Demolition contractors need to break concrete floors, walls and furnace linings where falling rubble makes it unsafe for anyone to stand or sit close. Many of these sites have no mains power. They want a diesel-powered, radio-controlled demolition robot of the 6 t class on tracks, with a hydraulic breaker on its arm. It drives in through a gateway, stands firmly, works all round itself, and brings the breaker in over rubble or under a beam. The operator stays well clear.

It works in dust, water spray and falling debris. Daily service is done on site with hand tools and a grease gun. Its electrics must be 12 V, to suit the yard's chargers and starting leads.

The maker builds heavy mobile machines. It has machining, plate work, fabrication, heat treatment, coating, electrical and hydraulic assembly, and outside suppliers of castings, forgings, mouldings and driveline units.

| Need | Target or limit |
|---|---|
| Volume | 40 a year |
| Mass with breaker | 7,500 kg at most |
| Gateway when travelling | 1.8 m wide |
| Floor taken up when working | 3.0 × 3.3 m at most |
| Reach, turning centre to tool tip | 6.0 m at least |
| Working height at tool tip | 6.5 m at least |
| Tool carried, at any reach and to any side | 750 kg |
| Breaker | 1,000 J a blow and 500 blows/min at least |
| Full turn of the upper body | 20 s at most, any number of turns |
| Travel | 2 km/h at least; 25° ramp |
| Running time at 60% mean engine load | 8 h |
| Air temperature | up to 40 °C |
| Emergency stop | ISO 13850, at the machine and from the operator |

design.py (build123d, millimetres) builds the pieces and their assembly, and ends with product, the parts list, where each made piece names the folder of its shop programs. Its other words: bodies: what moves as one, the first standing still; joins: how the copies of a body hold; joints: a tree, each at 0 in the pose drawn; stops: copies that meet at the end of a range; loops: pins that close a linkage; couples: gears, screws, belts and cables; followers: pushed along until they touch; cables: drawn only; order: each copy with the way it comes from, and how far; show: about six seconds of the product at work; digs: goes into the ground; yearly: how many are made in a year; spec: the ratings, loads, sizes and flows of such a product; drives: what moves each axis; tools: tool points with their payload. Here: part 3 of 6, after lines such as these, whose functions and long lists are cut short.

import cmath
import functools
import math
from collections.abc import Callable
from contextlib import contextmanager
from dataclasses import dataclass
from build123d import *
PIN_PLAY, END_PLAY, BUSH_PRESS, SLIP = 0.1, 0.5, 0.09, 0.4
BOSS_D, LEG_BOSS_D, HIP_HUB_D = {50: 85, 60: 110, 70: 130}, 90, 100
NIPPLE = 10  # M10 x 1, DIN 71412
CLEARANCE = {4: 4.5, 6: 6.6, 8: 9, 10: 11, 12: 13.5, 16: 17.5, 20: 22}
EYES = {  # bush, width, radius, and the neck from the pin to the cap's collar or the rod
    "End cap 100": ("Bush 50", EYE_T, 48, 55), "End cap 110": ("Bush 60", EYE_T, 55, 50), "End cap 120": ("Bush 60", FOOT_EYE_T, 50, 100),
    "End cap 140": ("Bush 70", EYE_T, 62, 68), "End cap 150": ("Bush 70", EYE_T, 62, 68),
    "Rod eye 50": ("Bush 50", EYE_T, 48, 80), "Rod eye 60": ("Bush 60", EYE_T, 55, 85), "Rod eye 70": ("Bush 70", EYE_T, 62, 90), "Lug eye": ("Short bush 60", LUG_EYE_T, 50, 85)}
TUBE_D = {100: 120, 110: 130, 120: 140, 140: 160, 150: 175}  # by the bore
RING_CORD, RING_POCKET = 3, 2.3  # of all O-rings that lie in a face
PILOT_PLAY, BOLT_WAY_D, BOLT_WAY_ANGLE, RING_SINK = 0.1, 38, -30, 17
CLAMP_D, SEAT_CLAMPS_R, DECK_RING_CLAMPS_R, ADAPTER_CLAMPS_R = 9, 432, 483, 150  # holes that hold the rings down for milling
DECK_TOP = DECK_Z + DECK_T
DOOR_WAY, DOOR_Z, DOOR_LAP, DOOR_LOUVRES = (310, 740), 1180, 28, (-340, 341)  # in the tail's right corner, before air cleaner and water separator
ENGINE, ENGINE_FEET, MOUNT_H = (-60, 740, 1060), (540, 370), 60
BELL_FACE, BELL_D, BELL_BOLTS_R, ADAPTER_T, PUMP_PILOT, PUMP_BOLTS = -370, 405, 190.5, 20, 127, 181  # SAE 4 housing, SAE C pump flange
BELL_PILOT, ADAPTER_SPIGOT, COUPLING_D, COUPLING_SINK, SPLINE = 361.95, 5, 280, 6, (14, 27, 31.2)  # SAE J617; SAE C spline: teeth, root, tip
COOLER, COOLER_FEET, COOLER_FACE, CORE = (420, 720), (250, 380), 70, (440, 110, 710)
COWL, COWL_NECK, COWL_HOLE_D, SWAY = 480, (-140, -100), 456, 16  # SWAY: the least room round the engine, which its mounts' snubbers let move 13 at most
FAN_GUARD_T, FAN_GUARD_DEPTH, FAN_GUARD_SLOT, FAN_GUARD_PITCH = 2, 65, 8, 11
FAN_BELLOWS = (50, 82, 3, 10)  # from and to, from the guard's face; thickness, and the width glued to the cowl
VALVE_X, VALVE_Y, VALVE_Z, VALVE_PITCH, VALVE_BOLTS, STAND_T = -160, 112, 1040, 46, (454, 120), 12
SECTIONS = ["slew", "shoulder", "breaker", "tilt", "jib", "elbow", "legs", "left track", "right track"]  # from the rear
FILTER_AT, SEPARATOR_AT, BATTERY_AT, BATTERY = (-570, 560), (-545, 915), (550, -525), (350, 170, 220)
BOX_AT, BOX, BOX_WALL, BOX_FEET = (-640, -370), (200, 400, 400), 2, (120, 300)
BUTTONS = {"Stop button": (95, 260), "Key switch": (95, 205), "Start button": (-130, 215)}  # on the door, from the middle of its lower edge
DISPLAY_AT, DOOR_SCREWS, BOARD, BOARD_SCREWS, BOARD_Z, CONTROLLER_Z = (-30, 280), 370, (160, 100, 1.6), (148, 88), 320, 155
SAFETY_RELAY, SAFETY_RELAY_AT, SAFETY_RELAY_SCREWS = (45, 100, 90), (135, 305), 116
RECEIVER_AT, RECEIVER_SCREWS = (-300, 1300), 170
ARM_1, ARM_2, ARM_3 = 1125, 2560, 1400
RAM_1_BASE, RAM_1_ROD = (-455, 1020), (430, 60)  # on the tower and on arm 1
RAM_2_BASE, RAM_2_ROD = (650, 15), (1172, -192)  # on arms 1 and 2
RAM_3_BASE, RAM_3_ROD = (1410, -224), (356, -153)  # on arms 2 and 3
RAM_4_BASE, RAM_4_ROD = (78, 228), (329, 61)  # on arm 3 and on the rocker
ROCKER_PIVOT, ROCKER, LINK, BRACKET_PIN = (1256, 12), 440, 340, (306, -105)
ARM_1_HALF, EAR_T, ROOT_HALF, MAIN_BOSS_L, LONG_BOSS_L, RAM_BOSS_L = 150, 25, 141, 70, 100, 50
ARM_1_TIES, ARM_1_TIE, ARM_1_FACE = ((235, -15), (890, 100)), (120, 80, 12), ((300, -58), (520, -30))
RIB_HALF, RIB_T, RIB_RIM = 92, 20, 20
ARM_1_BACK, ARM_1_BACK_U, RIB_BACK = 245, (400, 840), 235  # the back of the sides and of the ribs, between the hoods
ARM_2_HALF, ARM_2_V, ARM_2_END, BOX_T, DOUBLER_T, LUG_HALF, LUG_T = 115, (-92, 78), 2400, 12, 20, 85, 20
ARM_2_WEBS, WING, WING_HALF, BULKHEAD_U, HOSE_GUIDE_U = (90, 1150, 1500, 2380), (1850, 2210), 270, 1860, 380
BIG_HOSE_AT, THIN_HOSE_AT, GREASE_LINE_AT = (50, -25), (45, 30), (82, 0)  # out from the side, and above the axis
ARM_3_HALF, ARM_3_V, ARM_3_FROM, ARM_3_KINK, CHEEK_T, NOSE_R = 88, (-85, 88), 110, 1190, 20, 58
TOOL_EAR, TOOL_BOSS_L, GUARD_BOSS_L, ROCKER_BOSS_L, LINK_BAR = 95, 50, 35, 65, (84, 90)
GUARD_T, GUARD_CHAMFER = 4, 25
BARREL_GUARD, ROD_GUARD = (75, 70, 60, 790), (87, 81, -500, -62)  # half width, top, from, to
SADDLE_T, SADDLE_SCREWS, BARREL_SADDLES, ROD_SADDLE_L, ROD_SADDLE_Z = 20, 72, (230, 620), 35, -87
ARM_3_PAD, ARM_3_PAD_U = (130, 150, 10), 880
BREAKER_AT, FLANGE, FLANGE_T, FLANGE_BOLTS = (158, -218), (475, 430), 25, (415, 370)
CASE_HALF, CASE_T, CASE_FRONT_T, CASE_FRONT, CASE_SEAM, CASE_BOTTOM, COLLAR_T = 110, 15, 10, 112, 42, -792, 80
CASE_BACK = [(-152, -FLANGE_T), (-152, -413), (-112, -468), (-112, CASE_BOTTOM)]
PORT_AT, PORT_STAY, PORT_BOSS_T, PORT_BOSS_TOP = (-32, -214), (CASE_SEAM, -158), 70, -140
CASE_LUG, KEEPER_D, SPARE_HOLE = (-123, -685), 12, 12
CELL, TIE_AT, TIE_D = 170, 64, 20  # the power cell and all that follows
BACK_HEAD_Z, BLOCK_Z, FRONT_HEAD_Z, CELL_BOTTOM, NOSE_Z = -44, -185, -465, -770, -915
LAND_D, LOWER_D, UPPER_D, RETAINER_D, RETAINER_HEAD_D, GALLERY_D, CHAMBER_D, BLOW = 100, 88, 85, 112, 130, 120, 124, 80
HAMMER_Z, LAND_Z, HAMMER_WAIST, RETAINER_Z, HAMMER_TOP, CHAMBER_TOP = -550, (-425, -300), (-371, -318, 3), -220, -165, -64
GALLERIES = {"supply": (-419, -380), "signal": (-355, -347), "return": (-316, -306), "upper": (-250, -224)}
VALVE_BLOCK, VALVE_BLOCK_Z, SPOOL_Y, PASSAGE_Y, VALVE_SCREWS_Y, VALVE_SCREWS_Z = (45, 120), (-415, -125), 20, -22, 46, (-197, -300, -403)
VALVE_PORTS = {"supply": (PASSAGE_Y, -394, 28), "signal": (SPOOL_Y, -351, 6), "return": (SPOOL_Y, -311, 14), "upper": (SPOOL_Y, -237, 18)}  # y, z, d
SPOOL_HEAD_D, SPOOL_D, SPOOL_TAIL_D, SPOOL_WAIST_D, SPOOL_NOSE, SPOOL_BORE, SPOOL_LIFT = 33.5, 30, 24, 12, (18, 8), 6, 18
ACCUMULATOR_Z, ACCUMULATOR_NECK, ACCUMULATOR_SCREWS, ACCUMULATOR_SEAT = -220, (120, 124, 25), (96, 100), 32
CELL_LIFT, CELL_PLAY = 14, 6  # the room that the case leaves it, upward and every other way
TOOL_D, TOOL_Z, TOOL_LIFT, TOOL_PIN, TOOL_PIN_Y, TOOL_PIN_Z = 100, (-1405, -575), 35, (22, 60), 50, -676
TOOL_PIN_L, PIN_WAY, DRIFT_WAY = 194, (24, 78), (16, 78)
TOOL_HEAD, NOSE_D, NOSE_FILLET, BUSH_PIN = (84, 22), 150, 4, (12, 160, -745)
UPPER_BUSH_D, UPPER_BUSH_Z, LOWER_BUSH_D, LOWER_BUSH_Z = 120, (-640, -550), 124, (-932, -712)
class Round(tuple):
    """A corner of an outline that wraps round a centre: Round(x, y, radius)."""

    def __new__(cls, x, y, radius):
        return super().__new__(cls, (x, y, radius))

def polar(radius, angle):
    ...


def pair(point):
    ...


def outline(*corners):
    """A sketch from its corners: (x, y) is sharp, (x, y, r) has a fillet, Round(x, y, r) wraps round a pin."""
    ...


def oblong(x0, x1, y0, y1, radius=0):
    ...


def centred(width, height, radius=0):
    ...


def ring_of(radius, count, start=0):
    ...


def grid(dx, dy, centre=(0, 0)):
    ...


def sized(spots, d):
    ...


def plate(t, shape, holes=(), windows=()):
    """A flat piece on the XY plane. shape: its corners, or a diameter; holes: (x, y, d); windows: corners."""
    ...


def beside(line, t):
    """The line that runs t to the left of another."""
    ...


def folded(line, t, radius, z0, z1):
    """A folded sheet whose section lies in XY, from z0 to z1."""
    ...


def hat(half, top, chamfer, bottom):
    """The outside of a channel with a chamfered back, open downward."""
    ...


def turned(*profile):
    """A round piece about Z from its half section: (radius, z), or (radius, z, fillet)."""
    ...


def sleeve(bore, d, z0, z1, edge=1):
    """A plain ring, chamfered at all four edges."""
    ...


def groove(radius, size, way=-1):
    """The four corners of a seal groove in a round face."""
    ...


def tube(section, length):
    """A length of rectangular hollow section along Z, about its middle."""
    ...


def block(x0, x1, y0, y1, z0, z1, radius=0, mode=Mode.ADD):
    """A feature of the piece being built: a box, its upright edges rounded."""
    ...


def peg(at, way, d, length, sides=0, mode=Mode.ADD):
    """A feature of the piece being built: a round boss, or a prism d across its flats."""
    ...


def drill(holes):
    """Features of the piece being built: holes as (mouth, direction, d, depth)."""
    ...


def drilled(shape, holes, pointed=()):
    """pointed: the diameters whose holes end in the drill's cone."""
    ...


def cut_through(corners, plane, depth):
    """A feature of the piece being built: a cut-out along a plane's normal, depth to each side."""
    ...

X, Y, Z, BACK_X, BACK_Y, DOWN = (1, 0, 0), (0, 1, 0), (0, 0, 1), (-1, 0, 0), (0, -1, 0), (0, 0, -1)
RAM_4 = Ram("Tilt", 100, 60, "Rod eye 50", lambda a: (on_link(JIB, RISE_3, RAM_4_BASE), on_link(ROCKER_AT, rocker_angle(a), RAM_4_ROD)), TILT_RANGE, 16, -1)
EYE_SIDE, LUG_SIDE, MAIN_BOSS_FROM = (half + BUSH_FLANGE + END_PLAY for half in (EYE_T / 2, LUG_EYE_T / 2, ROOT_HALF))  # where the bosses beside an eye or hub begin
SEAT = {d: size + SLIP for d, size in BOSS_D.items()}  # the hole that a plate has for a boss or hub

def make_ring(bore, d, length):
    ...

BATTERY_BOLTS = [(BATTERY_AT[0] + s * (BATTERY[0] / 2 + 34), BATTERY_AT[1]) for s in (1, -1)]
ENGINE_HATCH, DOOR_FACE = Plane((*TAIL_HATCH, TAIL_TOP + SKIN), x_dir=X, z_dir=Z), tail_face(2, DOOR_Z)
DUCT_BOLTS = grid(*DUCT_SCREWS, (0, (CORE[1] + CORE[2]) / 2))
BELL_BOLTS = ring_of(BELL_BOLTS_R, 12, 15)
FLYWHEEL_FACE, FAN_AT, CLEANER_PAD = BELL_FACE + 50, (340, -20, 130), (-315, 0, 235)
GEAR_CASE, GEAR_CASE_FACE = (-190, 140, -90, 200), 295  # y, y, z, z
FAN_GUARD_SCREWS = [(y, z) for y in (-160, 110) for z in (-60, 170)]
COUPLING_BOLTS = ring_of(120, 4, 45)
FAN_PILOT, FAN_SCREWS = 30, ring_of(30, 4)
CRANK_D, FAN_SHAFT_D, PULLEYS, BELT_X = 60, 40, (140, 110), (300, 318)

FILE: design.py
def make_fan_belt():
    """In (y, z)."""
    # The alternator's own belt is left out
    run = lambda t: [Round(0, 0, PULLEYS[0] / 2 + t), Round(*FAN_AT[1:], PULLEYS[1] / 2 + t)]
    return plate(BELT_X[1] - BELT_X[0], run(4), windows=[run(0)])


MOUNT_TAPS = [((0, 0, MOUNT_H), DOWN, 12, 22)]


def make_engine_mount():
    """The rubber sits in a steel cup, whose rim stops the engine's foot after 3 mm in every direction."""
    return drilled(turned((0, -22), (6, -22), (6, 0), (36, 0), (36, MOUNT_H - 14, 6), (21, MOUNT_H - 14), (21, MOUNT_H - 17), (18, MOUNT_H - 17), (18, MOUNT_H - 11), (32, MOUNT_H - 11),
                          (32, MOUNT_H), (0, MOUNT_H)), MOUNT_TAPS)


def make_fan_guard():
    """A slotted tray on the gear case, in (y, z) about the fan. Its rims reach over the cowl's neck, so that it shuts in fan, pulleys and belt, and still sways with the engine."""
    t, half = FAN_GUARD_T, COWL / 2 + SWAY + FAN_GUARD_T
    flat, about_fan = half - 2 * t - 0.5, lambda y, z: (y - FAN_AT[1], z - FAN_AT[2])
    channel = folded([(-half, FAN_GUARD_DEPTH), (-half, 0), (half, 0), (half, FAN_GUARD_DEPTH)], t, t + 0.5, -flat, flat)
    (y0, z0), (y1, z1), rows = about_fan(*GEAR_CASE[::2]), about_fan(*GEAR_CASE[1::2]), int((flat - 10) / FAN_GUARD_PITCH)
    slots = []
    for z in (k * FAN_GUARD_PITCH for k in range(-rows, rows + 1)):
        beside_case = z0 - FAN_GUARD_SLOT < z < z1 + FAN_GUARD_SLOT
        edges = [(12 - flat, y0 - 4), (y1 + 4, flat - 12)] if beside_case else [(12 - flat, -84), (-78, 78), (84, flat - 12)]
        slots += [(a, b, z - FAN_GUARD_SLOT / 2, z + FAN_GUARD_SLOT / 2) for a, b in edges]
    with BuildPart() as part:
        for turn in (0, 90):
            add(channel.moved(Rot(0, 0, turn) * Rot(90, 0, 0)))
        with BuildSketch():
            add([outline(*oblong(*slot)) for slot in slots])
            add(outline(Round(*about_fan(0, 0), PULLEYS[0] / 2 + 7), Round(0, 0, PULLEYS[1] / 2 + 7)))
            with Locations(*[about_fan(y, z) for y, z in FAN_GUARD_SCREWS]):
                Circle(CLEARANCE[8] / 2)
        extrude(amount=t, mode=Mode.SUBTRACT)
        for way in (Plane.XZ, Plane.YZ):
            with BuildSketch(way):
                with Locations((0, 17 + FAN_GUARD_PITCH)):
                    with GridLocations(162, FAN_GUARD_PITCH, 3, 3):
                        Rectangle(156, FAN_GUARD_SLOT)
            extrude(amount=half, both=True, mode=Mode.SUBTRACT)
    return part.part


def make_fan_bellows():
    """It keeps fingers out of the gap between fan guard and cowl. Its rim is glued round the guard, its foot round the cowl's neck, and the slack between them takes the engine's sway."""
    (z0, z1, t, foot), neck, rim = FAN_BELLOWS, COWL / 2, COWL / 2 + SWAY + FAN_GUARD_T
    with BuildPart() as part:
        for half, low, high, mode in ((rim + t, z0, z1, Mode.ADD), (rim, z0, z1 - t, Mode.SUBTRACT), (neck + t, z1 - t - foot, z1 - t, Mode.ADD), (neck, z0, z1, Mode.SUBTRACT)):
            block(-half, half, -half, half, low, high, mode=mode)
    return part.part


def make_fan():
    with BuildPart() as part:
        peg((0, 0, 0), Z, 130, 36)
        with PolarLocations(130, 7):
            with Locations(Location((0, 0, 20), (22, 0, 0))):
                Box(150, 80, 4)
        peg((0, 0, 10), Z, 90, 30, mode=Mode.SUBTRACT)
        drill([((0, 0, 0), Z, FAN_PILOT + 0.2, 10), *(((x, y, 0), Z, CLEARANCE[8], 10) for x, y in FAN_SCREWS)])
    return part.part


def spline(play=0):
    teeth, root, tip = SPLINE
    flanks = ((root, -0.3), (tip, -0.15), (tip, 0.15), (root, 0.3))
    return [pair(polar(d / 2 + play, 360 * (k + share) / teeth)) for k in range(teeth) for d, share in flanks]


def make_coupling():
    with BuildPart() as part:
        add(turned((0, 6), (50, 6), (50, 0), (COUPLING_D / 2, 0), (COUPLING_D / 2, 12), (100, 12), (95, 30), (40, 34), (40, 48), (0, 48)))
        cut_through(spline(0.1), Plane.XY, 48)
        drill([((x, y, 0), Z, CLEARANCE[10], 12) for x, y in COUPLING_BOLTS])
    return part.part


def blank_pump_adapter():
    return plate(ADAPTER_T + ADAPTER_SPIGOT, BELL_D + 15, [(0, 0, PUMP_PILOT + PILOT_PLAY), *sized(BELL_BOLTS, CLEARANCE[10]), *sized(ring_of(PUMP_BOLTS / 2, 2), 16),
                                                           *sized(ring_of(ADAPTER_CLAMPS_R, 4, 45), CLAMP_D)])


def make_pump_adapter():
    """Its spigot centres it in the SAE 4 flywheel housing; spigot and pump pilot are milled in one set-up."""
    with BuildPart() as part:
        add(blank_pump_adapter())
        add(make_ring(BELL_PILOT - PILOT_PLAY, BELL_D + 20, ADAPTER_SPIGOT), mode=Mode.SUBTRACT)
    return part.part


def make_pump():
    with BuildPart() as part:
        add(plate(20, [Round(-PUMP_BOLTS / 2, 0, 22), Round(0, 0, 76), Round(PUMP_BOLTS / 2, 0, 22), Round(0, 0, 76)], sized(ring_of(PUMP_BOLTS / 2, 2), CLEARANCE[16])))
        peg((0, 0, 0), DOWN, PUMP_PILOT, 12)
        block(-70, 70, -85, 85, 20, 200, 35)
        block(-80, 80, -80, 80, 200, 260, 15)
        block(-30, 30, 80, 130, 120, 240, 6)  # load-sensing regulator
        block(-25, 25, 80, 120, 45, 110, 6)  # power regulator
        fittings("Pump")
        drill([((0, 0, -12), Z, 35.2, 192), ((0, 0, 59.8), Z, 100.4, 120.2)])
    return part.part


def make_pump_shaft():
    with BuildPart() as part:
        peg((0, 0, -16), Z, 35, 195.8)
        peg((0, 0, 60), Z, 100, 119.8)  # cylinder block
        with BuildSketch(Plane.XY.offset(-60)):
            add(outline(*spline()))
        extrude(amount=44)
    return part.part


CLEANER = Plane(DOOR_FACE.from_local_coords((0, 1440 - DOOR_Z, -25)) - Vector(ENGINE) - Vector(CLEANER_PAD), x_dir=DOOR_FACE.x_dir, z_dir=DOOR_FACE.z_dir)  # its lid, from its pad


def make_air_cleaner():
    """Its lid faces the service door, through which the element is drawn."""
    with BuildPart() as part:
        block(-30, 30, -90, 90, 0, 8)
        block(-30, 20, -35, 35, 0, CLEANER.origin.Z)
        peg(CLEANER.origin, -CLEANER.z_dir, 170, 360)
        peg(CLEANER.origin, -CLEANER.z_dir, 180, 50)
        peg(CLEANER.offset(-310).origin, Z, 70, 125)
        drill([((0, s * 70, 0), Z, CLEARANCE[10], 8) for s in (1, -1)])
    return part.part


DUCT_TAPS = [((COOLER_FACE, y, z), BACK_X, 8, 20) for y, z in DUCT_BOLTS]


def make_cooler():
    """Radiator and oil cooler side by side; their cowl spreads the fan's air over the whole core."""
    fan_z, (w, low, high) = ENGINE[2] + FAN_AT[2] - DECK_TOP, CORE
    with BuildPart() as part:
        block(-50, COOLER_FACE, -COWL / 2, COWL / 2, 40, 780)
        for wall, mode in ((0, Mode.ADD), (3, Mode.SUBTRACT)):
            half = COWL / 2 - wall
            block(COWL_NECK[1] + wall, -50, -half, half, low - 3 + wall, high + 3 - wall, mode=mode)
            block(COWL_NECK[0] + wall, -50, -half, half, fan_z - half, fan_z + half, mode=mode)
        peg((COWL_NECK[0], 0, fan_z), X, COWL_HOLE_D, 3, mode=Mode.SUBTRACT)
        for y in (-COOLER_FEET[1] / 2, COOLER_FEET[1] / 2):
            block(-145, 145, y - 25, y + 25, 0, 8)
            block(-45, 65, y - 25, y + 25, 0, 45)
        for y in range(10 - w // 2, w // 2, 30):
            block(-50, COOLER_FACE, y - 9, y + 9, low, high, mode=Mode.SUBTRACT)
        peg((10, -120, 780), Z, 50, 20)
        fittings("Cooler")
        drill([*DUCT_TAPS, *(((x, y, 0), Z, CLEARANCE[12], 8) for x, y in grid(*COOLER_FEET))])
    return part.part


def section_ports(name):
    """Both elbows of a section; those for the undercarriage point down."""
    x, up = (SECTIONS.index(name) - (len(SECTIONS) - 1) / 2) * VALVE_PITCH, -1 if name in SECTIONS[-3:] else 1
    return {f"{name} {k}": ((x, up * (y + 14), z), (0, up, 0), 27) for k, y, z in (("A", 45, 122), ("B", -45, 168))}


def make_main_valve():
    """Z points away from the stand; each section has two ports, a solenoid head and a spring cap, and the inlet has the dump valve."""
    with BuildPart() as part:
        peg((-VALVE_BOLTS[0] / 2, 0, 70), Z, 36, 55)
        for s in (1, -1):
            block(s * VALVE_BOLTS[0] / 2 - 20, s * VALVE_BOLTS[0] / 2 + 20, -80, 80, 0, 70)
        for name in SECTIONS:
            for (x, y, z), way, _ in section_ports(name).values():
                peg((x, y - 14 * way[1], 100), Z, 30, z - 100 + 16, sides=4)
            block(x - VALVE_PITCH / 2, x + VALVE_PITCH / 2, -90, 90, 0, 100, 4)
            block(x - 20, x + 20, 90, 190, 15, 85, 4)
            peg((x, -90, 50), BACK_Y, 36, 45)
        fittings("Main valve")
        drill([((x, y, 0), Z, CLEARANCE[10], 70) for x, y in grid(*VALVE_BOLTS)])
    return part.part


# ================================================================ electrics
def make_battery():
    w, depth, h = BATTERY
    with BuildPart() as part:
        block(-w / 2, w / 2, -depth / 2, depth / 2, 0, h, 8)
        for s in (1, -1):
            peg((s * 130, 55, h), Z, 18, 18)
    return part.part

def make_battery_strap():
    span = BATTERY_BOLTS[0][0] - BATTERY_AT[0]
    return plate(6, centred(2 * span + 26, 40, 6), [(s * span, 0, CLEARANCE[8]) for s in (1, -1)])


def make_battery_frame():
    w, depth, _ = BATTERY
    return plate(8, centred(w + 20, depth + 20, 12), windows=[centred(w + SLIP, depth + SLIP, 6)])


def make_stud(d, length):
    with BuildPart() as part:
        peg((0, 0, 0), DOWN, d, length)
    return part.part


BOX_BACK = BOX[0] / 2 - BOX_WALL - 14  # the tops of the studs on its back wall
CONTROLLER_SCREWS = 220
BOARD_HOLES = [(k * BOARD_SCREWS[0] / 2, s * BOARD_SCREWS[1] / 2) for k in (-1, 0, 1) for s in (-1, 1)]
GROMMET_D, GROMMETS = 50, [(y, 45) for y in (-120, 0, 120)]
BOX_TAPS = [*(((-BOX[0] / 2, y, z), X, 6, 16) for y, z in grid(DOOR_SCREWS, DOOR_SCREWS, (0, BOX[2] / 2))),
            *(((BOX_BACK, y, BOARD_Z + z), X, 4, 12) for y, z in BOARD_HOLES),
            *(((BOX_BACK, s * CONTROLLER_SCREWS / 2, CONTROLLER_Z), X, 6, 14) for s in (1, -1)),
            *(((BOX_BACK, -SAFETY_RELAY_AT[0], SAFETY_RELAY_AT[1] + s * SAFETY_RELAY_SCREWS / 2), X, 4, 12) for s in (1, -1))]


def make_control_box():
    """Open toward -x, with studs for the board, the controller and the safety relay, and three cable entries in its back."""
    d, w, h = BOX
    with BuildPart() as part:
        block(-d / 2, d / 2, -w / 2, w / 2, 0, h)
        block(-d / 2, d / 2 - BOX_WALL, BOX_WALL - w / 2, w / 2 - BOX_WALL, BOX_WALL, h - BOX_WALL, mode=Mode.SUBTRACT)
        for at, way, size, _ in BOX_TAPS:
            peg(at, way, 28 if at[0] < 0 else 2.2 * size, 20 if at[0] < 0 else 15, sides=4 * (at[0] < 0))
        drill([*BOX_TAPS, *(((x, y, 0), Z, CLEARANCE[8], BOX_WALL) for x, y in grid(*BOX_FEET)), *(((d / 2, y, z), BACK_X, GROMMET_D, BOX_WALL) for y, z in GROMMETS)])
    return part.part


def make_cable_grommet():
    # Its membrane, which is pierced for each cable and grips it, is left out
    r, lip = GROMMET_D / 2, 2
    return turned((r - 4, -BOX_WALL - lip), (r + 3, -BOX_WALL - lip), *groove(r + 3, (-BOX_WALL, 0, 3)), (r + 3, lip), (r - 4, lip))


def make_box_door():
    """The buttons and the display sit in 22.5 mm panel holes."""
    return plate(BOX_WALL, oblong(-BOX[1] / 2, BOX[1] / 2, 0, BOX[2], 4), [*sized(grid(DOOR_SCREWS, DOOR_SCREWS, (0, BOX[2] / 2)), CLEARANCE[6]), *sized([*BUTTONS.values(), DISPLAY_AT], 22.5)])


def make_button(head, height):
    return turned((0, -45), (9.5, -45), (9.5, -14), (11, -14), (11, 0), (15, 0), (15, 10), (10, 10), (10, height - 12), (head / 2, height - 12), (head / 2, height, 5), (0, height))


def make_display():
    with BuildPart() as part:
        block(-60, 60, -42, 42, 0, 14, 8)
        block(-48, 48, -30, 30, 13, 14, mode=Mode.SUBTRACT)
        peg((0, 0, 0), DOWN, 22, 14)
    return part.part


def make_controller():
    with BuildPart() as part:
        block(-CONTROLLER_SCREWS / 2 - 10, CONTROLLER_SCREWS / 2 + 10, -55, 55, 0, 4, 6)
        block(-95, 95, -55, 55, 0, 45, 8)
        for x in (-50, 50):
            block(x - 35, x + 35, -45, -15, 45, 65, 4)
        drill([((s * CONTROLLER_SCREWS / 2, 0, 0), Z, CLEARANCE[6], 4) for s in (1, -1)])
    return part.part


def make_safety_relay():
    w, h, depth = SAFETY_RELAY
    with BuildPart() as part:
        block(-8, 8, -SAFETY_RELAY_SCREWS / 2 - 6, SAFETY_RELAY_SCREWS / 2 + 6, 0, 2, 3)
        block(-w / 2, w / 2, -h / 2, h / 2, 0, depth - 25, 2)
        block(-w / 2, w / 2, 20 - h / 2, h / 2 - 20, 0, depth, 2)
        drill([((0, s * SAFETY_RELAY_SCREWS / 2, 0), Z, CLEARANCE[4], 2) for s in (1, -1)])
    return part.part


def make_stop_board():
    return plate(BOARD[2], centred(*BOARD[:2], 3), sized(BOARD_HOLES, 4.3))


def make_receiver():
    with BuildPart() as part:
        block(-20, 20, -RECEIVER_SCREWS / 2 - 12, RECEIVER_SCREWS / 2 + 12, 0, 5, 6)
        block(-82, 82, -68, 68, 0, 62, 14)
        peg((50, 68, 35), Y, 12, 90)
        peg((-40, -68, 35), BACK_Y, 26, 18)
        drill([((0, s * RECEIVER_SCREWS / 2, 0), Z, CLEARANCE[8], 5) for s in (1, -1)])
    return part.part


# ================================================================ arm 1
def make_arm_one_side():
    """It is deepest where the two cylinders bend it."""
    front = [(190, -100, 150), (320, -66, 200), (530, -40, 200), Round(*RAM_2_BASE, 88), (800, -35, 250)]
    shape = [Round(0, 0, 105), *front, Round(ARM_1, 0, 100), *((u, ARM_1_BACK, 300) for u in ARM_1_BACK_U[::-1])]
    return plate(EAR_T, shape, [(0, 0, SEAT[70]), (ARM_1, 0, SEAT[70]), (*RAM_1_ROD, SEAT[70]), (*RAM_2_BASE, SEAT[70])])


def make_arm_one_rib():
    """It carries both long bosses close to the cylinders' eyes, and hands their load to the two ties."""
    w, h, wall = ARM_1_TIE
    (u0, v0), (u1, v1), a, b = *ARM_1_TIES, (w + SLIP) / 2, (h + SLIP) / 2
    start, end = beside(ARM_1_FACE, 10 + SLIP / 2)
    hook = [(u0 - a - RIB_RIM, v0 + b + RIB_RIM, 30), (u0 - a - RIB_RIM, v0 - b / 2), (u0 - a, v0 - b / 2), (u0 - a, v0 + b, 2 * wall), (u0 + a, v0 + b, 2 * wall), (u0 + a, start[1])]
    back = [(u, RIB_BACK, 200) for u in ARM_1_BACK_U[::-1]]
    shape = [end, Round(*RAM_2_BASE, 85), (u1 + a + RIB_RIM, v1 - b - RIB_RIM, 30), (u1 + a + RIB_RIM, v1 + b + RIB_RIM, 30), *back, *hook]
    return plate(RIB_T, shape, sized([RAM_1_ROD, RAM_2_BASE], SEAT[70]), [oblong(u1 - a, u1 + a, v1 - b, v1 + b, 2 * wall)])


def make_arm_one_tie():
    return tube(ARM_1_TIE, 2 * ARM_1_HALF)


def make_arm_one_face():
    return plate(10, oblong(0, math.dist(*ARM_1_FACE), -ARM_1_HALF, ARM_1_HALF))


# ================================================================ arm 2
ARM_2_INSIDE = ARM_2_HALF - BOX_T


def make_arm_two_side():
    low, high = ARM_2_V
    return plate(BOX_T, [Round(0, 0, 95), (200, low), (ARM_2_END, low), (ARM_2_END, high), (200, high)], [(0, 0, SEAT[70])])


def make_arm_two_flange():
    return plate(BOX_T, oblong(0, ARM_2_END - 20, -ARM_2_INSIDE, ARM_2_INSIDE))


def make_arm_two_web():
    return plate(10, oblong(0, ARM_2_V[1] - ARM_2_V[0] - 2 * BOX_T, -ARM_2_INSIDE, ARM_2_INSIDE), [(70, 0, 14)])  # vented


def make_root_doubler():
    return plate(DOUBLER_T, [Round(0, 0, 88), (250, -78, 30), (340, -7, 20), (250, 64, 30)], [(0, 0, SEAT[70])])


def make_ram_lug():
    low = ARM_2_V[0]
    shape = [(960, low), Round(*RAM_2_ROD, 84), Round(*RAM_3_BASE, 102), (1545, -150, 80), (1720, low)]
    return plate(LUG_T, shape, [(*RAM_2_ROD, SEAT[70]), (*RAM_3_BASE, SEAT[60])])


def make_fork_plate():
    shape = [(WING[1] + 8, -55, 15), (2440, -86, 200), Round(ARM_2, 0, 92), (2440, 106, 200), (2270, 106, 15), (WING[1] + 8, 50, 15)]
    return plate(EAR_T, shape, [(ARM_2, 0, SEAT[70])])


def make_wing():
    """It lies on the arm's back and shields the hose unions on both sides."""
    u0, u1 = WING
    return plate(6, [(u0, -WING_HALF + 30), (u0 + 50, -WING_HALF, 15), (u1 - 90, -WING_HALF, 40), (u1, -WING_HALF + 60, 40), (u1, WING_HALF - 60, 40), (u1 - 90, WING_HALF, 40), (u0 + 50, WING_HALF, 15), (u0, WING_HALF - 30)])


def make_bulkhead():
    """In (out from the arm's side, up)."""
    return plate(12, [(0, -70), (80, -70, 20), (120, ARM_2_V[1]), (0, ARM_2_V[1])], [(*BIG_HOSE_AT, 24), (*THIN_HOSE_AT, 22)])


def make_hose_guide():
    return plate(10, [(0, -55), (100, -55, 30), (100, 75, 30), (0, 75)], windows=[oblong(14, 86, -41, 61, 18)])


# ================================================================ arm 3
ARM_3_INSIDE = ARM_3_HALF - BOX_T
ARM_3_TOP = [(ARM_3 - 45, NOSE_R + 4), (ARM_3_KINK, ARM_3_V[1]), (ARM_3_FROM, ARM_3_V[1])]
ARM_3_BOTTOM = [(ARM_3_FROM, ARM_3_V[0]), (ARM_3_KINK, ARM_3_V[0]), (ARM_3 - 45, -NOSE_R - 4)]


def make_arm_three_side():
    return plate(BOX_T, [*ARM_3_BOTTOM, Round(ARM_3, 0, NOSE_R), *ARM_3_TOP], [(ARM_3, 0, SEAT[50]), (*ROCKER_PIVOT, SEAT[50])])


def make_arm_three_top():
    return folded(ARM_3_TOP, BOX_T, 2 * BOX_T, -ARM_3_INSIDE, ARM_3_INSIDE)


def make_arm_three_bottom():
    (u0, v0), (u1, v1) = ARM_3_BOTTOM[1:]
    mouth = ((u0 + 0.45 * (u1 - u0), v0 + 0.45 * (v1 - v0), 0), (v0 - v1, u1 - u0, 0), 40, BOX_T)  # for the grease gun
    return drilled(folded(ARM_3_BOTTOM, BOX_T, 2 * BOX_T, -ARM_3_INSIDE, ARM_3_INSIDE), [mouth])


def make_arm_three_web():
    return plate(10, oblong(0, ARM_3_V[1] - ARM_3_V[0] - 2 * BOX_T, -ARM_3_INSIDE, ARM_3_INSIDE), [(70, 0, 14)])


def make_arm_three_pad():
    """A wear plate on the underside."""
    return plate(ARM_3_PAD[2], centred(*ARM_3_PAD[:2], 10))


def make_head_cheek():
    shape = [Round(0, 0, 84), (150, -105, 150), Round(*RAM_3_ROD, 72), (560, -108, 250), (680, ARM_3_V[0]), (575, ARM_3_V[1]), (400, 118, 350), Round(*RAM_4_BASE, 70)]
    return plate(CHEEK_T, shape, [(0, 0, SEAT[70]), (*RAM_3_ROD, SEAT[60]), (*RAM_4_BASE, SEAT[50])])


# ================================================================ tool linkage
def make_rocker():
    shape = [Round(0, 0, 66), (72, -22, 40), (180, 34, 190), (330, 2, 200), Round(ROCKER, 0, 60), (365, 122, 200), (120, 142, 260)]
    return plate(EAR_T, shape, [(0, 0, SEAT[50]), (*RAM_4_ROD, SEAT[50]), (ROCKER, 0, SEAT[50])])


def make_link_bar():
    with BuildPart() as part:
        with BuildSketch():
            add(outline(*oblong(18, LINK - 18, -LINK_BAR[0] / 2, LINK_BAR[0] / 2)))
            with Locations((0, 0), (LINK, 0)):
                Circle(BOSS_D[50] / 2, mode=Mode.SUBTRACT)
        extrude(amount=LINK_BAR[1])
    return part.part


BRACKET_FOOT = BREAKER_AT[1] + FLANGE_T
FLANGE_HOLES = [*grid(*FLANGE_BOLTS), (FLANGE_BOLTS[0] / 2, 0), (-FLANGE_BOLTS[0] / 2, 0), (90, FLANGE_BOLTS[1] / 2), (90, -FLANGE_BOLTS[1] / 2)]


def make_bracket_side():
    shape = [Round(0, 0, 54), (-20, -120, 80), (-40, BRACKET_FOOT), (385, BRACKET_FOOT), Round(*BRACKET_PIN, 62), (150, -8, 300)]
    return plate(EAR_T, shape, [(0, 0, SEAT[50]), (*BRACKET_PIN, SEAT[50])])


def make_bracket_doubler():
    return plate(15, [Round(0, 0, 52), (130, -92, 300), Round(*BRACKET_PIN, 54), (150, -16, 300)], [(0, 0, SEAT[50]), (*BRACKET_PIN, SEAT[50]), *sized([(64, -10), (245, -116)], SPARE_HOLE)])


def flange_shape():
    """Notched on both sides for the hoses."""
    a, b = FLANGE[0] / 2, FLANGE[1] / 2
    side = [(-a, -b, 20), (-130, -b, 20), (-65, 93 - b, 20), (15, 93 - b, 20), (50, -b, 20), (a, -b, 20)]
    return [*side, *((x, -y, r) for x, y, r in side[::-1])]


GAS_VALVE_AT, GAS_WAY_D = (0, 30), 36


def make_bracket_plate():
    return plate(FLANGE_T, flange_shape(), [*sized(FLANGE_HOLES, CLEARANCE[20]), (*GAS_VALVE_AT, GAS_WAY_D)])


# ---------------------------------------------------------------- the tilt cylinder's guards; Z runs along it, and Y is up
def make_barrel_guard():
    half, top, z0, z1 = BARREL_GUARD
    return drilled(folded(hat(half, top, GUARD_CHAMFER, -35), GUARD_T, 5, z0, z1), [((s * SADDLE_SCREWS / 2, top, z), BACK_Y, CLEARANCE[8], GUARD_T) for s in (1, -1) for z in BARREL_SADDLES])


def make_guard_ear():
    """Joggled round the cheek. X runs along the cylinder, and Y outward."""
    out = EYE_SIDE + GUARD_BOSS_L + END_PLAY
    with BuildPart() as part:
        add(folded([(-42, out), (265, out), (320, BARREL_GUARD[0]), (375, BARREL_GUARD[0])], 6, 8, -35, 35))
        with BuildSketch(Plane.XZ.offset(-out - 10)):
            add(outline(*oblong(-50, -7, -40, 40)))
            with Locations((-7, 0)):
                Circle(35, mode=Mode.SUBTRACT)
            Circle(50 / 2 + 0.2)
        extrude(amount=20, mode=Mode.SUBTRACT)
    return part.part


def make_rod_guard():
    half, top, z0, z1 = ROD_GUARD
    with BuildPart() as part:
        add(folded(hat(half, top, GUARD_CHAMFER, -30), GUARD_T, 5, z0, z1))
        drill([((s * SADDLE_SCREWS / 2, top, ROD_SADDLE_Z), BACK_Y, CLEARANCE[8], GUARD_T) for s in (1, -1)])
    return part.part


def saddle(low, top, length, seat=0):
    with BuildPart() as part:
        with BuildSketch():
            add(outline(*oblong(-46, 46, low, top)))
            if seat:
                Circle(seat, mode=Mode.SUBTRACT)
        extrude(amount=length)
        drill([((s * SADDLE_SCREWS / 2, top, SADDLE_T / 2), BACK_Y, 8, 14) for s in (1, -1)])
    return part.part


def make_barrel_saddle():
    seat = TUBE_D[RAM_4.bore] / 2
    return saddle(seat / 2, BARREL_GUARD[1] - GUARD_T, SADDLE_T, seat)


def make_rod_saddle():
    """It stands on the neck of the rod's eye."""
    return saddle(EYES[RAM_4.eyes[1]][2], ROD_GUARD[1] - GUARD_T, ROD_SADDLE_L)


# ================================================================ breaker case; side plates lie in (x, z)
CASE_INSIDE, SLEEVE_D, SPACER, SEAL_T = CASE_HALF - CASE_T, 24, (36, 24), 2
PORT_BOSS_FROM, TOOL_NIPPLE_Z, PILLAR_D = CELL / 2 + SPACER[1] + 2 * SEAL_T, -652, 24


def pin_ways(width, height):
    return [oblong(s * TOOL_PIN_Y - width / 2, s * TOOL_PIN_Y + width / 2, TOOL_PIN_Z - height / 2, TOOL_PIN_Z + height / 2, width / 2 - 1) for s in (1, -1)]


def floating(at, width, height, radius):
    """The window for a part of the cell that stands through the case."""
    x, z = at
    return oblong(x - width / 2 - CELL_PLAY, x + width / 2 + CELL_PLAY, z - height / 2 - CELL_PLAY, z + height / 2 + CELL_LIFT, radius + CELL_PLAY - 1)


PORT_WINDOW, STAY_WINDOW = (floating(at, d, d, d / 2) for at, d in ((PORT_AT, SPACER[0]), (PORT_STAY, PILLAR_D)))


def make_case_flange():
    return plate(FLANGE_T, flange_shape(), sized(FLANGE_HOLES, CLEARANCE[20]), [oblong(CASE_BACK[0][0] + 12, CASE_FRONT - CASE_FRONT_T, -CASE_INSIDE, CASE_INSIDE, 10)])


def make_case_side():
    bulge, (x, z), back = [(-152, -100, 40), (-196, -150, 60), (-196, -290, 80), (-152, -370, 80)], CASE_LUG, CASE_BACK[3][0]
    lug = [(back, z + 70, 30), (x - 21, z + 30, 30), (x - 21, z - 30, 30), (back, z - 70, 30)]
    shape = [(CASE_SEAM, CASE_BOTTOM), (CASE_SEAM, -FLANGE_T), (-185, -FLANGE_T), *bulge, (*CASE_BACK[1], 30), (*CASE_BACK[2], 40), *lug, CASE_BACK[3]]
    return plate(CASE_T, shape, [(*CASE_LUG, KEEPER_D), *sized([(-95, -105), (-176, -268)], SPARE_HOLE)], [PORT_WINDOW, STAY_WINDOW])


def make_case_front():
    """Its slots pass a drift, but are narrower than the tool pins, which stop against it."""
    line = [(CASE_SEAM, -CASE_HALF), (CASE_FRONT, -CASE_HALF), (CASE_FRONT, CASE_HALF), (CASE_SEAM, CASE_HALF)]
    with BuildPart() as part:
        add(folded(line, CASE_FRONT_T, 23, CASE_BOTTOM, -FLANGE_T))
        for way in pin_ways(*DRIFT_WAY):
            cut_through(way, Plane.YZ.offset(CASE_FRONT), 20)
        cut_through(STAY_WINDOW, Plane.XZ, CASE_HALF)
    return part.part


def make_case_back():
    # The tool pins go in through its slots, the accumulator stands through its window, and a grease gun reaches the nipple
    (w, h, _), face = ACCUMULATOR_NECK, lambda x: Plane((x, 0, 0), x_dir=DOWN, z_dir=X)
    with BuildPart() as part:
        add(folded(CASE_BACK, 12, 24, -CASE_INSIDE, CASE_INSIDE))
        for way in pin_ways(*PIN_WAY):
            cut_through(way, face(CASE_BACK[-1][0]), 15)
        cut_through(floating((0, ACCUMULATOR_Z), w, h, 12), face(CASE_BACK[0][0]), 15)
        drill([((CASE_BACK[-1][0], TOOL_NIPPLE_Z, 0), X, 30, 12)])
    return part.part


def make_case_shield():
    """A wear plate on the front, in (y, z); its lower edge is arched."""
    return plate(10, [(-70, -445), (-48, -388, 55), (48, -388, 55), (70, -445), (70, -FLANGE_T), (-70, -FLANGE_T)])


def make_case_gusset():
    return plate(20, [(0, 0), (0, -70), (14, -70), (24, -22, 40), (75, -12), (75, 0)])


def make_case_collar():
    return plate(COLLAR_T, oblong(-122, 124, -120, 120, 24), [(0, 0, NOSE_D + 6)])


def port_boss_outline(stock=0):
    back, front = -92, CASE_SEAM + 30
    return [(back, PORT_BOSS_TOP - 45, 15), Round(*PORT_AT, 32), (front, PORT_BOSS_TOP - 20, 8), (front, PORT_BOSS_TOP + stock), (back, PORT_BOSS_TOP + stock)]


def make_port_boss():
    """In (x, z). The hose screws in from above, and the oil leaves by the sleeve. Sleeve and a screw hold it to the cell, with which it floats clear of the case."""
    x, z = PORT_AT
    shape = plate(PORT_BOSS_T, port_boss_outline())
    through = [(PORT_AT, SLEEVE_D + 0.5), (PORT_STAY, CLEARANCE[12]), ((-68, PORT_STAY[1]), CLEARANCE[12])]
    return drilled(shape, [*(((*at, 0), Z, d, PORT_BOSS_T) for at, d in through), ((x, PORT_BOSS_TOP, PORT_BOSS_T / 2), BACK_Y, 20, PORT_BOSS_TOP - z)])


def make_port_pillar():
    return sleeve(CLEARANCE[12], PILLAR_D, 0, PORT_BOSS_FROM - CELL / 2, 0.5)


def make_accumulator():
    """Nitrogen behind a diaphragm: it closes the valve block's inlet slot, and evens out the blows' flow."""
    w, h, neck = ACCUMULATOR_NECK
    with BuildPart() as part:
        block(-w / 2, w / 2, -h / 2, h / 2, 0, neck, 12)
        add(turned((0, neck), (88, neck), (88, neck + 20), (70, neck + 24), (55, neck + 44, 30), (0, neck + 48)))
        drill([((0, INLET_Z - ACCUMULATOR_Z, 0), Z, d, depth) for d, depth in ((INLET[1], 20), (INLET_RING + 2 * RING_CORD, RING_POCKET))])
        drill([((x, y, z), Z, d, 80) for x, y in grid(*ACCUMULATOR_SCREWS) for z, d in ((0, CLEARANCE[12]), (ACCUMULATOR_SEAT, 20))])
    return part.part


# ================================================================ breaker cell
# The supply always lifts the hammer on its lower step, 1770 mm2, against the gas head, charged to 23 bar.
# With the gas at 70 C, 10 bar in the return, line loss and friction that takes 143 bar in the mean and 165 at the top, of the 180 that its valve section gives.
# At 70 mm the land uncovers the signal gallery: the spool goes down and lets the supply onto the upper step, 2180 mm2, and the gas throws the hammer.
# 14 mm before it strikes the tool, its waist vents the signal: the spool goes up and joins the upper step to the return.
# The blow draws 1470 L/min from the lower step and the accumulator, through ways of 590 mm2 and more.
# 19.3 kg at 11.2 m/s are 1200 J, 590 times a minute on 90 L/min: 11.8 kW, from 21.5 kW of oil.
# A drain groove before each oil seal leads to the return, so that the seals see its pressure only.
TIES, TIE_DEPTH = grid(2 * TIE_AT, 2 * TIE_AT), 40
HAMMER_WIPER, HAMMER_SEAL, HAMMER_DRAIN, OIL_SEAL, GAS_SEAL = (-463, -457, 4), (-454, -445, 6), (-442, -437, 4), (-198, -186, 6), (-183, -171, 6)
RETAINER_DRAINS, DRAIN_D, DRAIN_PLUG = ((-206, -201, 3), (-210, -200, 2)), 5, (10, 7)  # inside and outside
RETAINER_RINGS = [(RETAINER_D, (-217, -212.2, 3.1)), (RETAINER_D, (-196, -191.2, 3.1)), (RETAINER_HEAD_D, (-178, -173.2, 3.1))]
VALVE_BLOCK_HOLES = [(s * VALVE_SCREWS_Y, z) for s in (1, -1) for z in VALVE_SCREWS_Z]
RISER_Y, RISER_D, RISER_PLUG, LAP, HARD_PRESS, TOOL_PLAY = 69, 16, (18, 12), 0.06, 0.09, 0.4
SLEEVE_DEPTH, STAY_DEPTH, VENT_D, BUSH_PIN_Y = 24, 29, 8, LOWER_BUSH_D / 2 + 1
RISERS = {-1: sum(GALLERIES["supply"]) / 2, 1: sum(GALLERIES["return"]) / 2}  # by the side: the height where it turns in to its gallery
RISER_MOUTHS = [((PORT_AT[0], s * CELL / 2, z), (0, -s, 0)) for s, z in RISERS.items()]  # plugged
RISER_ENDS = [*(((PORT_AT[0], s * RISER_Y, BLOCK_Z), DOWN) for s in RISERS), ((PORT_AT[0], RISER_Y, FRONT_HEAD_Z), Z)]  # under the heads, shut by expanders
EXPANDER, DRAIN_MOUTH = (18, 15), ((PORT_AT[0], CELL / 2, sum(HAMMER_DRAIN[:2]) / 2), BACK_Y)


def cell_block(z0, z1, bore):
    """A length of square bar, bored to a profile."""
    with BuildPart() as part:
        block(-CELL / 2, CELL / 2, -CELL / 2, CELL / 2, z0, z1)
        add(turned(*bore), mode=Mode.SUBTRACT)
    return part.part


def bored_back_head():
    seat, r = RETAINER_HEAD_D / 2, CHAMBER_D / 2
    return cell_block(BLOCK_Z, BACK_HEAD_Z, [(0, BLOCK_Z), (seat + 1, BLOCK_Z), (seat, BLOCK_Z + 2), (seat, HAMMER_TOP + 0.2), (r, HAMMER_TOP + 0.2), (r, CHAMBER_TOP), (0, CHAMBER_TOP)])


def make_back_head():
    """It holds the nitrogen that the hammer squeezes on its way up."""
    stays = [((PORT_STAY[0], s * CELL / 2, PORT_STAY[1]), (0, -s, 0), 12, STAY_DEPTH) for s in (1, -1)]
    return drilled(bored_back_head(), [*(((x, y, BACK_HEAD_Z), DOWN, CLEARANCE[TIE_D], BACK_HEAD_Z - BLOCK_Z) for x, y in TIES), ((*GAS_VALVE_AT, BACK_HEAD_Z), DOWN, 12, BACK_HEAD_Z - CHAMBER_TOP), *stays])


def bored_cylinder():
    low, land, seat = (LOWER_D + LAP) / 2, (LAND_D + LAP) / 2, RETAINER_D / 2
    galleries = [p for span in GALLERIES.values() for p in groove(land, (*span, GALLERY_D / 2 - land), 1)]
    grooves = [p for size in (HAMMER_WIPER, HAMMER_SEAL, HAMMER_DRAIN) for p in groove(low, size, 1)]
    return cell_block(FRONT_HEAD_Z, BLOCK_Z, [(0, FRONT_HEAD_Z), (low, FRONT_HEAD_Z), *grooves, (low, LAND_Z[0]), (land, LAND_Z[0]), *galleries,
                                              (land, RETAINER_Z), (seat, RETAINER_Z), (seat, BLOCK_Z - 2), (seat + 1, BLOCK_Z), (0, BLOCK_Z)])


EXPANDER_SEATS = [(at, way, EXPANDER[0], EXPANDER[1] + 0.5) for at, way in RISER_ENDS]
DRAIN_PLUG_HOLE = (*DRAIN_MOUTH, DRAIN_PLUG[0], DRAIN_PLUG[1] + 6)


def gallery_depth(y, width):
    """Of a port that opens into its gallery over its whole width."""
    return math.ceil(CELL / 2 + 1 - math.sqrt(GALLERY_D**2 / 4 - (abs(y) + width / 2) ** 2))


def cut_slot(at, way, size, depth):
    """A feature of the piece being built: a round-ended slot along Y."""
    with BuildPart() as feature:
        with BuildSketch(Plane(at, x_dir=Y, z_dir=way)):
            SlotOverall(*size)
        extrude(amount=depth)
    add(feature.part, mode=Mode.SUBTRACT)


def cylinder_holes():
    holes = [((x, y, z), way, CLEARANCE[TIE_D], (BLOCK_Z - FRONT_HEAD_Z) / 2 + 5) for z, way in ((BLOCK_Z, DOWN), (FRONT_HEAD_Z, Z)) for x, y in TIES]
    holes += [((-CELL / 2, y, z), X, d, gallery_depth(y, d)) for name, (y, z, d) in VALVE_PORTS.items() if name != "upper"]
    holes += [((-CELL / 2, y, z), X, 10, 18) for y, z in VALVE_BLOCK_HOLES] + [(at, way, RISER_PLUG[0], RISER_PLUG[1] + 6) for at, way in RISER_MOUTHS]
    for s, z in RISERS.items():
        holes += [((PORT_AT[0], s * CELL / 2, PORT_AT[1]), (0, -s, 0), SLEEVE_D, SLEEVE_DEPTH), ((PORT_AT[0], s * RISER_Y, BLOCK_Z), DOWN, RISER_D, BLOCK_Z - z + 4),
                  ((PORT_AT[0], s * CELL / 2, z), (0, -s, 0), RISER_D - 1, 39)]
    holes += [(*RISER_ENDS[2], RISER_D, RISERS[1] - FRONT_HEAD_Z), (*DRAIN_MOUTH, DRAIN_D, 52)]
    return holes + [((PORT_AT[0], CELL / 2, RETAINER_DRAINS[1][0] + 3), BACK_Y, DRAIN_D, 42)]


def make_breaker_cylinder():
    with BuildPart() as part:
        add(drilled(bored_cylinder(), [*EXPANDER_SEATS, DRAIN_PLUG_HOLE], pointed=[EXPANDER[0]]))
        cut_slot((-CELL / 2, *VALVE_PORTS["upper"][:2]), X, SLOT, gallery_depth(SPOOL_Y, SLOT[0]))
    return drilled(part.part, cylinder_holes(), pointed=[RISER_D, RISER_D - 1, DRAIN_D, VALVE_PORTS["return"][2]])


def bored_front_head():
    """Its nose holds the lower bush over its whole length."""
    low, up, clear, nose = LOWER_BUSH_D / 2, UPPER_BUSH_D / 2, TOOL_D / 2 + 3, NOSE_D / 2
    with BuildPart() as part:
        block(-CELL / 2, CELL / 2, -CELL / 2, CELL / 2, CELL_BOTTOM, FRONT_HEAD_Z)
        add(turned((0, NOSE_Z), (nose, NOSE_Z), (nose, CELL_BOTTOM, NOSE_FILLET), (nose + 6, CELL_BOTTOM), (0, FRONT_HEAD_Z)))
        add(turned((0, NOSE_Z), (low + 1, NOSE_Z), (low, NOSE_Z + 2), (low, UPPER_BUSH_Z[0] - 4), (up, UPPER_BUSH_Z[0]), (up, UPPER_BUSH_Z[1]), (clear, UPPER_BUSH_Z[1]),
                   (clear, FRONT_HEAD_Z), (0, FRONT_HEAD_Z)), mode=Mode.SUBTRACT)
    return part.part


FRONT_HEAD_HOLES = [*(((x, y, FRONT_HEAD_Z), DOWN, TIE_D, TIE_DEPTH + 10) for x, y in TIES),
                    *(((k * CELL / 2, BUSH_PIN_Y, BUSH_PIN[2]), (-k, 0, 0), BUSH_PIN[0], CELL / 2 + 2) for k in (1, -1)),
                    ((-CELL / 2, 0, TOOL_NIPPLE_Z), X, NIPPLE, 28), ((-CELL / 2, 0, FRONT_HEAD_Z - 15), X, VENT_D, 36)]
PIN_SLOT = [size + 0.5 for size in TOOL_PIN]


def make_front_head():
    """The tool pins' slots go right through, so that a drift drives them out."""
    with BuildPart() as part:
        add(bored_front_head())
        with BuildSketch(Plane.YZ):
            with Locations(*[(s * TOOL_PIN_Y, TOOL_PIN_Z) for s in (1, -1)]):
                SlotOverall(PIN_SLOT[1], PIN_SLOT[0], rotation=90)
        extrude(amount=CELL / 2, both=True, mode=Mode.SUBTRACT)
        drill(FRONT_HEAD_HOLES)
    return part.part


def make_hammer():
    """The breaker's piston; the waist in its land joins signal and return at the end of the blow."""
    low, land, up = LOWER_D / 2, LAND_D / 2, UPPER_D / 2
    return turned((0, HAMMER_Z), (low - 4, HAMMER_Z), (low, HAMMER_Z + 6), (low, LAND_Z[0]), (land, LAND_Z[0]), *groove(land, HAMMER_WAIST), (land, LAND_Z[1]),
                  (up, LAND_Z[1]), (up, HAMMER_TOP - 4), (up - 2, HAMMER_TOP), (0, HAMMER_TOP))


def turned_retainer():
    r, R, head, rings = UPPER_D / 2 + 0.1, RETAINER_D / 2 - 0.05, RETAINER_HEAD_D / 2 - 0.05, [size for _, size in RETAINER_RINGS]
    outside = [p for size in (rings[0], RETAINER_DRAINS[1], rings[1]) for p in groove(R, size)]
    inside = [p for size in (RETAINER_DRAINS[0], OIL_SEAL, GAS_SEAL) for p in groove(r, size, 1)]
    return turned((r, RETAINER_Z + 0.2), (R - 0.5, RETAINER_Z + 0.2), (R, RETAINER_Z + 1), *outside, (R, BLOCK_Z), (head, BLOCK_Z),
                  *groove(head, rings[2]), (head, HAMMER_TOP - 2), (head - 1, HAMMER_TOP), (r, HAMMER_TOP), *inside[::-1])


def make_seal_retainer():
    """Its head is shut in between cylinder and back head; a hole joins its two drain grooves."""
    return drilled(turned_retainer(), [((RETAINER_D / 2, 0, sum(RETAINER_DRAINS[0][:2]) / 2), BACK_X, DRAIN_D - 1, 15)])


# The valve: the supply pushes the spool up on the ring between head and land, 175 mm2; the signal, let through the spool's bore, pushes it down on head less tail, 430 mm2.
SPOOL_X, SLOT, INLET_Z, INLET, PASSAGE_D, ROUGH = -CELL / 2 - VALVE_BLOCK[0] / 2, (44, VALVE_PORTS["upper"][2]), -204, (50, 22), 30, 0.4
SPOOL_Z, SPOOL_PLUG, PASSAGE_PLUG = VALVE_PORTS["signal"][1] - SPOOL_NOSE[1] / 2, (36, 16), (33, 16)  # plugs: thread and depth
SPOOL_LENGTH = VALVE_BLOCK_Z[1] - SPOOL_PLUG[1] - SPOOL_LIFT - SPOOL_Z
SPOOL_SEATS = [(SPOOL_HEAD_D, INLET_Z + 8, INLET_Z - 10), (SPOOL_D, -262, VALVE_PORTS["return"][1] - 8), (SPOOL_TAIL_D, SPOOL_Z + 6, SPOOL_Z)]  # d, finished down to, floor
PORT_RINGS, INLET_RING = {"supply": 30, "signal": 8, "return": 17, "upper": 48}, 53
PASSAGE_MOUTH, PASSAGE_DEPTH = (SPOOL_X, PASSAGE_Y, VALVE_BLOCK_Z[1]), VALVE_BLOCK_Z[1] - VALVE_PORTS["supply"][1] + 10
SLOT_DEPTH, INLET_DEPTH, SUPPLY_DEPTH = (VALVE_BLOCK[0] / 2 + past for past in (SPOOL_D / 2 + 0.5, INLET[1] / 2, 6))
ACCUMULATOR_TAPS = [((-CELL / 2 - VALVE_BLOCK[0], y, z), X, 12, 26) for y, z in grid(*ACCUMULATOR_SCREWS, (0, ACCUMULATOR_Z))]


def make_valve_block():
    """The upper port is a slot right across the spool's bore; a passage beside the bore leads the supply up to a second slot, under the accumulator."""
    (w, depth), (low, top), face = VALVE_BLOCK, VALVE_BLOCK_Z, -CELL / 2
    with BuildPart() as part:
        block(face - w, face, -depth / 2, depth / 2, low, top)
        cut_slot((face, *VALVE_PORTS["upper"][:2]), BACK_X, SLOT, SLOT_DEPTH)
        cut_slot((face - w, 0, INLET_Z), X, INLET, INLET_DEPTH)
    holes = [((SPOOL_X, SPOOL_Y, top), DOWN, size, top - z) for d, finished, floor in SPOOL_SEATS for size, z in ((d, finished), (d - ROUGH, floor))]
    holes += [((SPOOL_X, SPOOL_Y, top), DOWN, SPOOL_PLUG[0], SPOOL_PLUG[1] + 8), (PASSAGE_MOUTH, DOWN, PASSAGE_PLUG[0], PASSAGE_PLUG[1] + 8), (PASSAGE_MOUTH, DOWN, PASSAGE_D, PASSAGE_DEPTH)]
    for name, (y, z, d) in VALVE_PORTS.items():
        holes += [((face, y, z), BACK_X, PORT_RINGS[name] + 2 * RING_CORD, RING_POCKET), *[((face, y, z), BACK_X, d, SUPPLY_DEPTH if name == "supply" else w / 2)] * (name != "upper")]
    holes += [((face - w, y, z), X, d, length) for y, z in VALVE_BLOCK_HOLES for d, length in ((CLEARANCE[10], w), (17, 12))]
    return drilled(part.part, holes + ACCUMULATOR_TAPS)


SPOOL_LAND = [VALVE_PORTS["upper"][1] - SPOOL_LIFT / 2 + k * SLOT[1] / 2 - SPOOL_Z for k in (-1, 1)]
SPOOL_HEAD, SPOOL_CROSS_HOLE = (INLET_Z + INLET[1] / 2 + 1 - SPOOL_Z, SPOOL_LENGTH - SPOOL_NOSE[1]), 4


def turned_spool():
    head, land, tail = ((d - LAP) / 2 for d in (SPOOL_HEAD_D, SPOOL_D, SPOOL_TAIL_D))
    nose, waist, bore = SPOOL_NOSE[0] / 2, SPOOL_WAIST_D / 2, SPOOL_BORE / 2
    steps = [(nose, 0, SPOOL_NOSE[1]), (tail, SPOOL_NOSE[1], SPOOL_LAND[0]), (land, *SPOOL_LAND), (waist, SPOOL_LAND[1], SPOOL_HEAD[0]), (head, *SPOOL_HEAD), (nose, SPOOL_HEAD[1], SPOOL_LENGTH)]
    return turned((bore, 0), *((r, z) for r, *span in steps for z in span), (bore, SPOOL_LENGTH))

def make_spool():
    """Down, its land lets the supply into the upper port; up, it opens that port to the return. Its noses are its stops, and are drilled across."""
    return drilled(turned_spool(), [((-SPOOL_NOSE[0] / 2, 0, z), X, SPOOL_CROSS_HOLE, SPOOL_NOSE[0]) for z in (SPOOL_NOSE[1] / 2, SPOOL_LENGTH - SPOOL_NOSE[1] / 2)])


SLEEVE_FROM, SLEEVE_HEAD, SLEEVE_FLATS, SLEEVE_NOSE, SLEEVE_BORE, SLEEVE_CROSS_HOLE = PORT_BOSS_FROM + PORT_BOSS_T + SEAL_T, (38, 10), 32, 14, 14, 11
SLEEVE_END, SLEEVE_WAIST_Z = CELL / 2 - SLEEVE_FROM - SLEEVE_NOSE, -SEAL_T - PORT_BOSS_T / 2


def turned_sleeve():
    r, bore, (head, h) = SLEEVE_D / 2, SLEEVE_BORE / 2, SLEEVE_HEAD
    return turned((bore, SLEEVE_END), (r - 1.5, SLEEVE_END), (r, SLEEVE_END + 1.5), *groove(r, (SLEEVE_WAIST_Z - 12, SLEEVE_WAIST_Z + 12, 1.25)), (r, 0),
                  (head / 2, 0), (head / 2, h - 1), (head / 2 - 1, h), (0, h), (0, SLEEVE_WAIST_Z + 10), (bore, SLEEVE_WAIST_Z + 10))


def make_port_sleeve():
    """A banjo bolt, M24 x 1.5: it clamps port boss and spacer to the cylinder, with a bonded seal at each face."""
    with BuildPart() as part:
        add(turned_sleeve())
        for s in (1, -1):
            block(*sorted((s * SLEEVE_FLATS / 2, s * SLEEVE_FLATS)), -SLEEVE_FLATS, SLEEVE_FLATS, 2, SLEEVE_HEAD[1], mode=Mode.SUBTRACT)
        drill([((-SLEEVE_D / 2, 0, SLEEVE_WAIST_Z), X, SLEEVE_CROSS_HOLE, SLEEVE_D)])
    return part.part


def make_port_spacer():
    return sleeve(SLEEVE_D + 0.5, SPACER[0], 0, SPACER[1], 0.5)


def on_thrust_cone(radius):
    """A point of the tool's shoulder, at 45 degrees below its head."""
    return (radius, TOOL_Z[1] - TOOL_HEAD[1] - radius + TOOL_HEAD[0] / 2)


def make_upper_bush():
    """Its cone takes the arm's push from the tool."""
    r, seat, lip, (z0, z1) = (TOOL_D + TOOL_PLAY) / 2, (UPPER_BUSH_D + HARD_PRESS) / 2, TOOL_HEAD[0] / 2 + 1, UPPER_BUSH_Z
    cone = [(radius, z + TOOL_LIFT) for radius, z in map(on_thrust_cone, (lip, r))]
    return turned((r, z0 + 2), (r + 2, z0), (seat - 2, z0), (seat, z0 + 2), (seat, z1 - 2), (seat - 2, z1), (lip + 2, z1), (lip, z1 - 2), *cone)


def make_lower_bush():
    """A spring pin lies in its groove and keeps it in the front head."""
    r, seat, nose, (z0, z1) = (TOOL_D + TOOL_PLAY) / 2, (LOWER_BUSH_D + HARD_PRESS) / 2, NOSE_D / 2, LOWER_BUSH_Z
    half, z = (BUSH_PIN[0] + SLIP) / 2, BUSH_PIN[2]
    return turned((r, z0 + 2), (r + 2, z0), (nose - 3, z0), (nose, z0 + 3), (nose, NOSE_Z), (seat, NOSE_Z), *groove(seat, (z - half, z + half, seat + half - BUSH_PIN_Y)), (seat, z1 - 3), (seat - 2, z1), (r + 2, z1), (r, z1 - 2))


FLAT_Y, FLAT_Z = TOOL_PIN_Y - (TOOL_PIN[0] + TOOL_PLAY) / 2, (TOOL_PIN_Z - TOOL_PIN[1] / 2 - TOOL_LIFT - 5, TOOL_PIN_Z + TOOL_PIN[1] / 2)


def turned_tool():
    r, head, (tip, top) = TOOL_D / 2, TOOL_HEAD[0] / 2, TOOL_Z
    return turned((0, tip), (16, tip), (40, tip + 20, 40), (r, tip + 70), on_thrust_cone(r), on_thrust_cone(head), (head, top - 3), (head - 3, top), (0, top))


def make_tool():
    """Two flats bear along the pins, and end in the pins' radius."""
    with BuildPart() as part:
        add(turned_tool())
        for s in (1, -1):
            cut_through(oblong(*sorted((s * FLAT_Y, s * TOOL_D)), *FLAT_Z, TOOL_PIN[0] / 2), Plane.YZ, TOOL_D)
    return part.part


def make_tool_pin():
    """An oval bar that stands on edge under the tool's weight and blank blows."""
    return plate(TOOL_PIN_L, centred(*TOOL_PIN, TOOL_PIN[0] / 2))


def make_expander():
    """A ball, driven into its sleeve, spreads it in the hole."""
    r = EXPANDER[0] / 2
    return turned((0, -EXPANDER[1]), (r - 1, -EXPANDER[1]), (r, 1 - EXPANDER[1]), (r, 0), (r - 2, 0), (r - 2, -3), (0, -3))
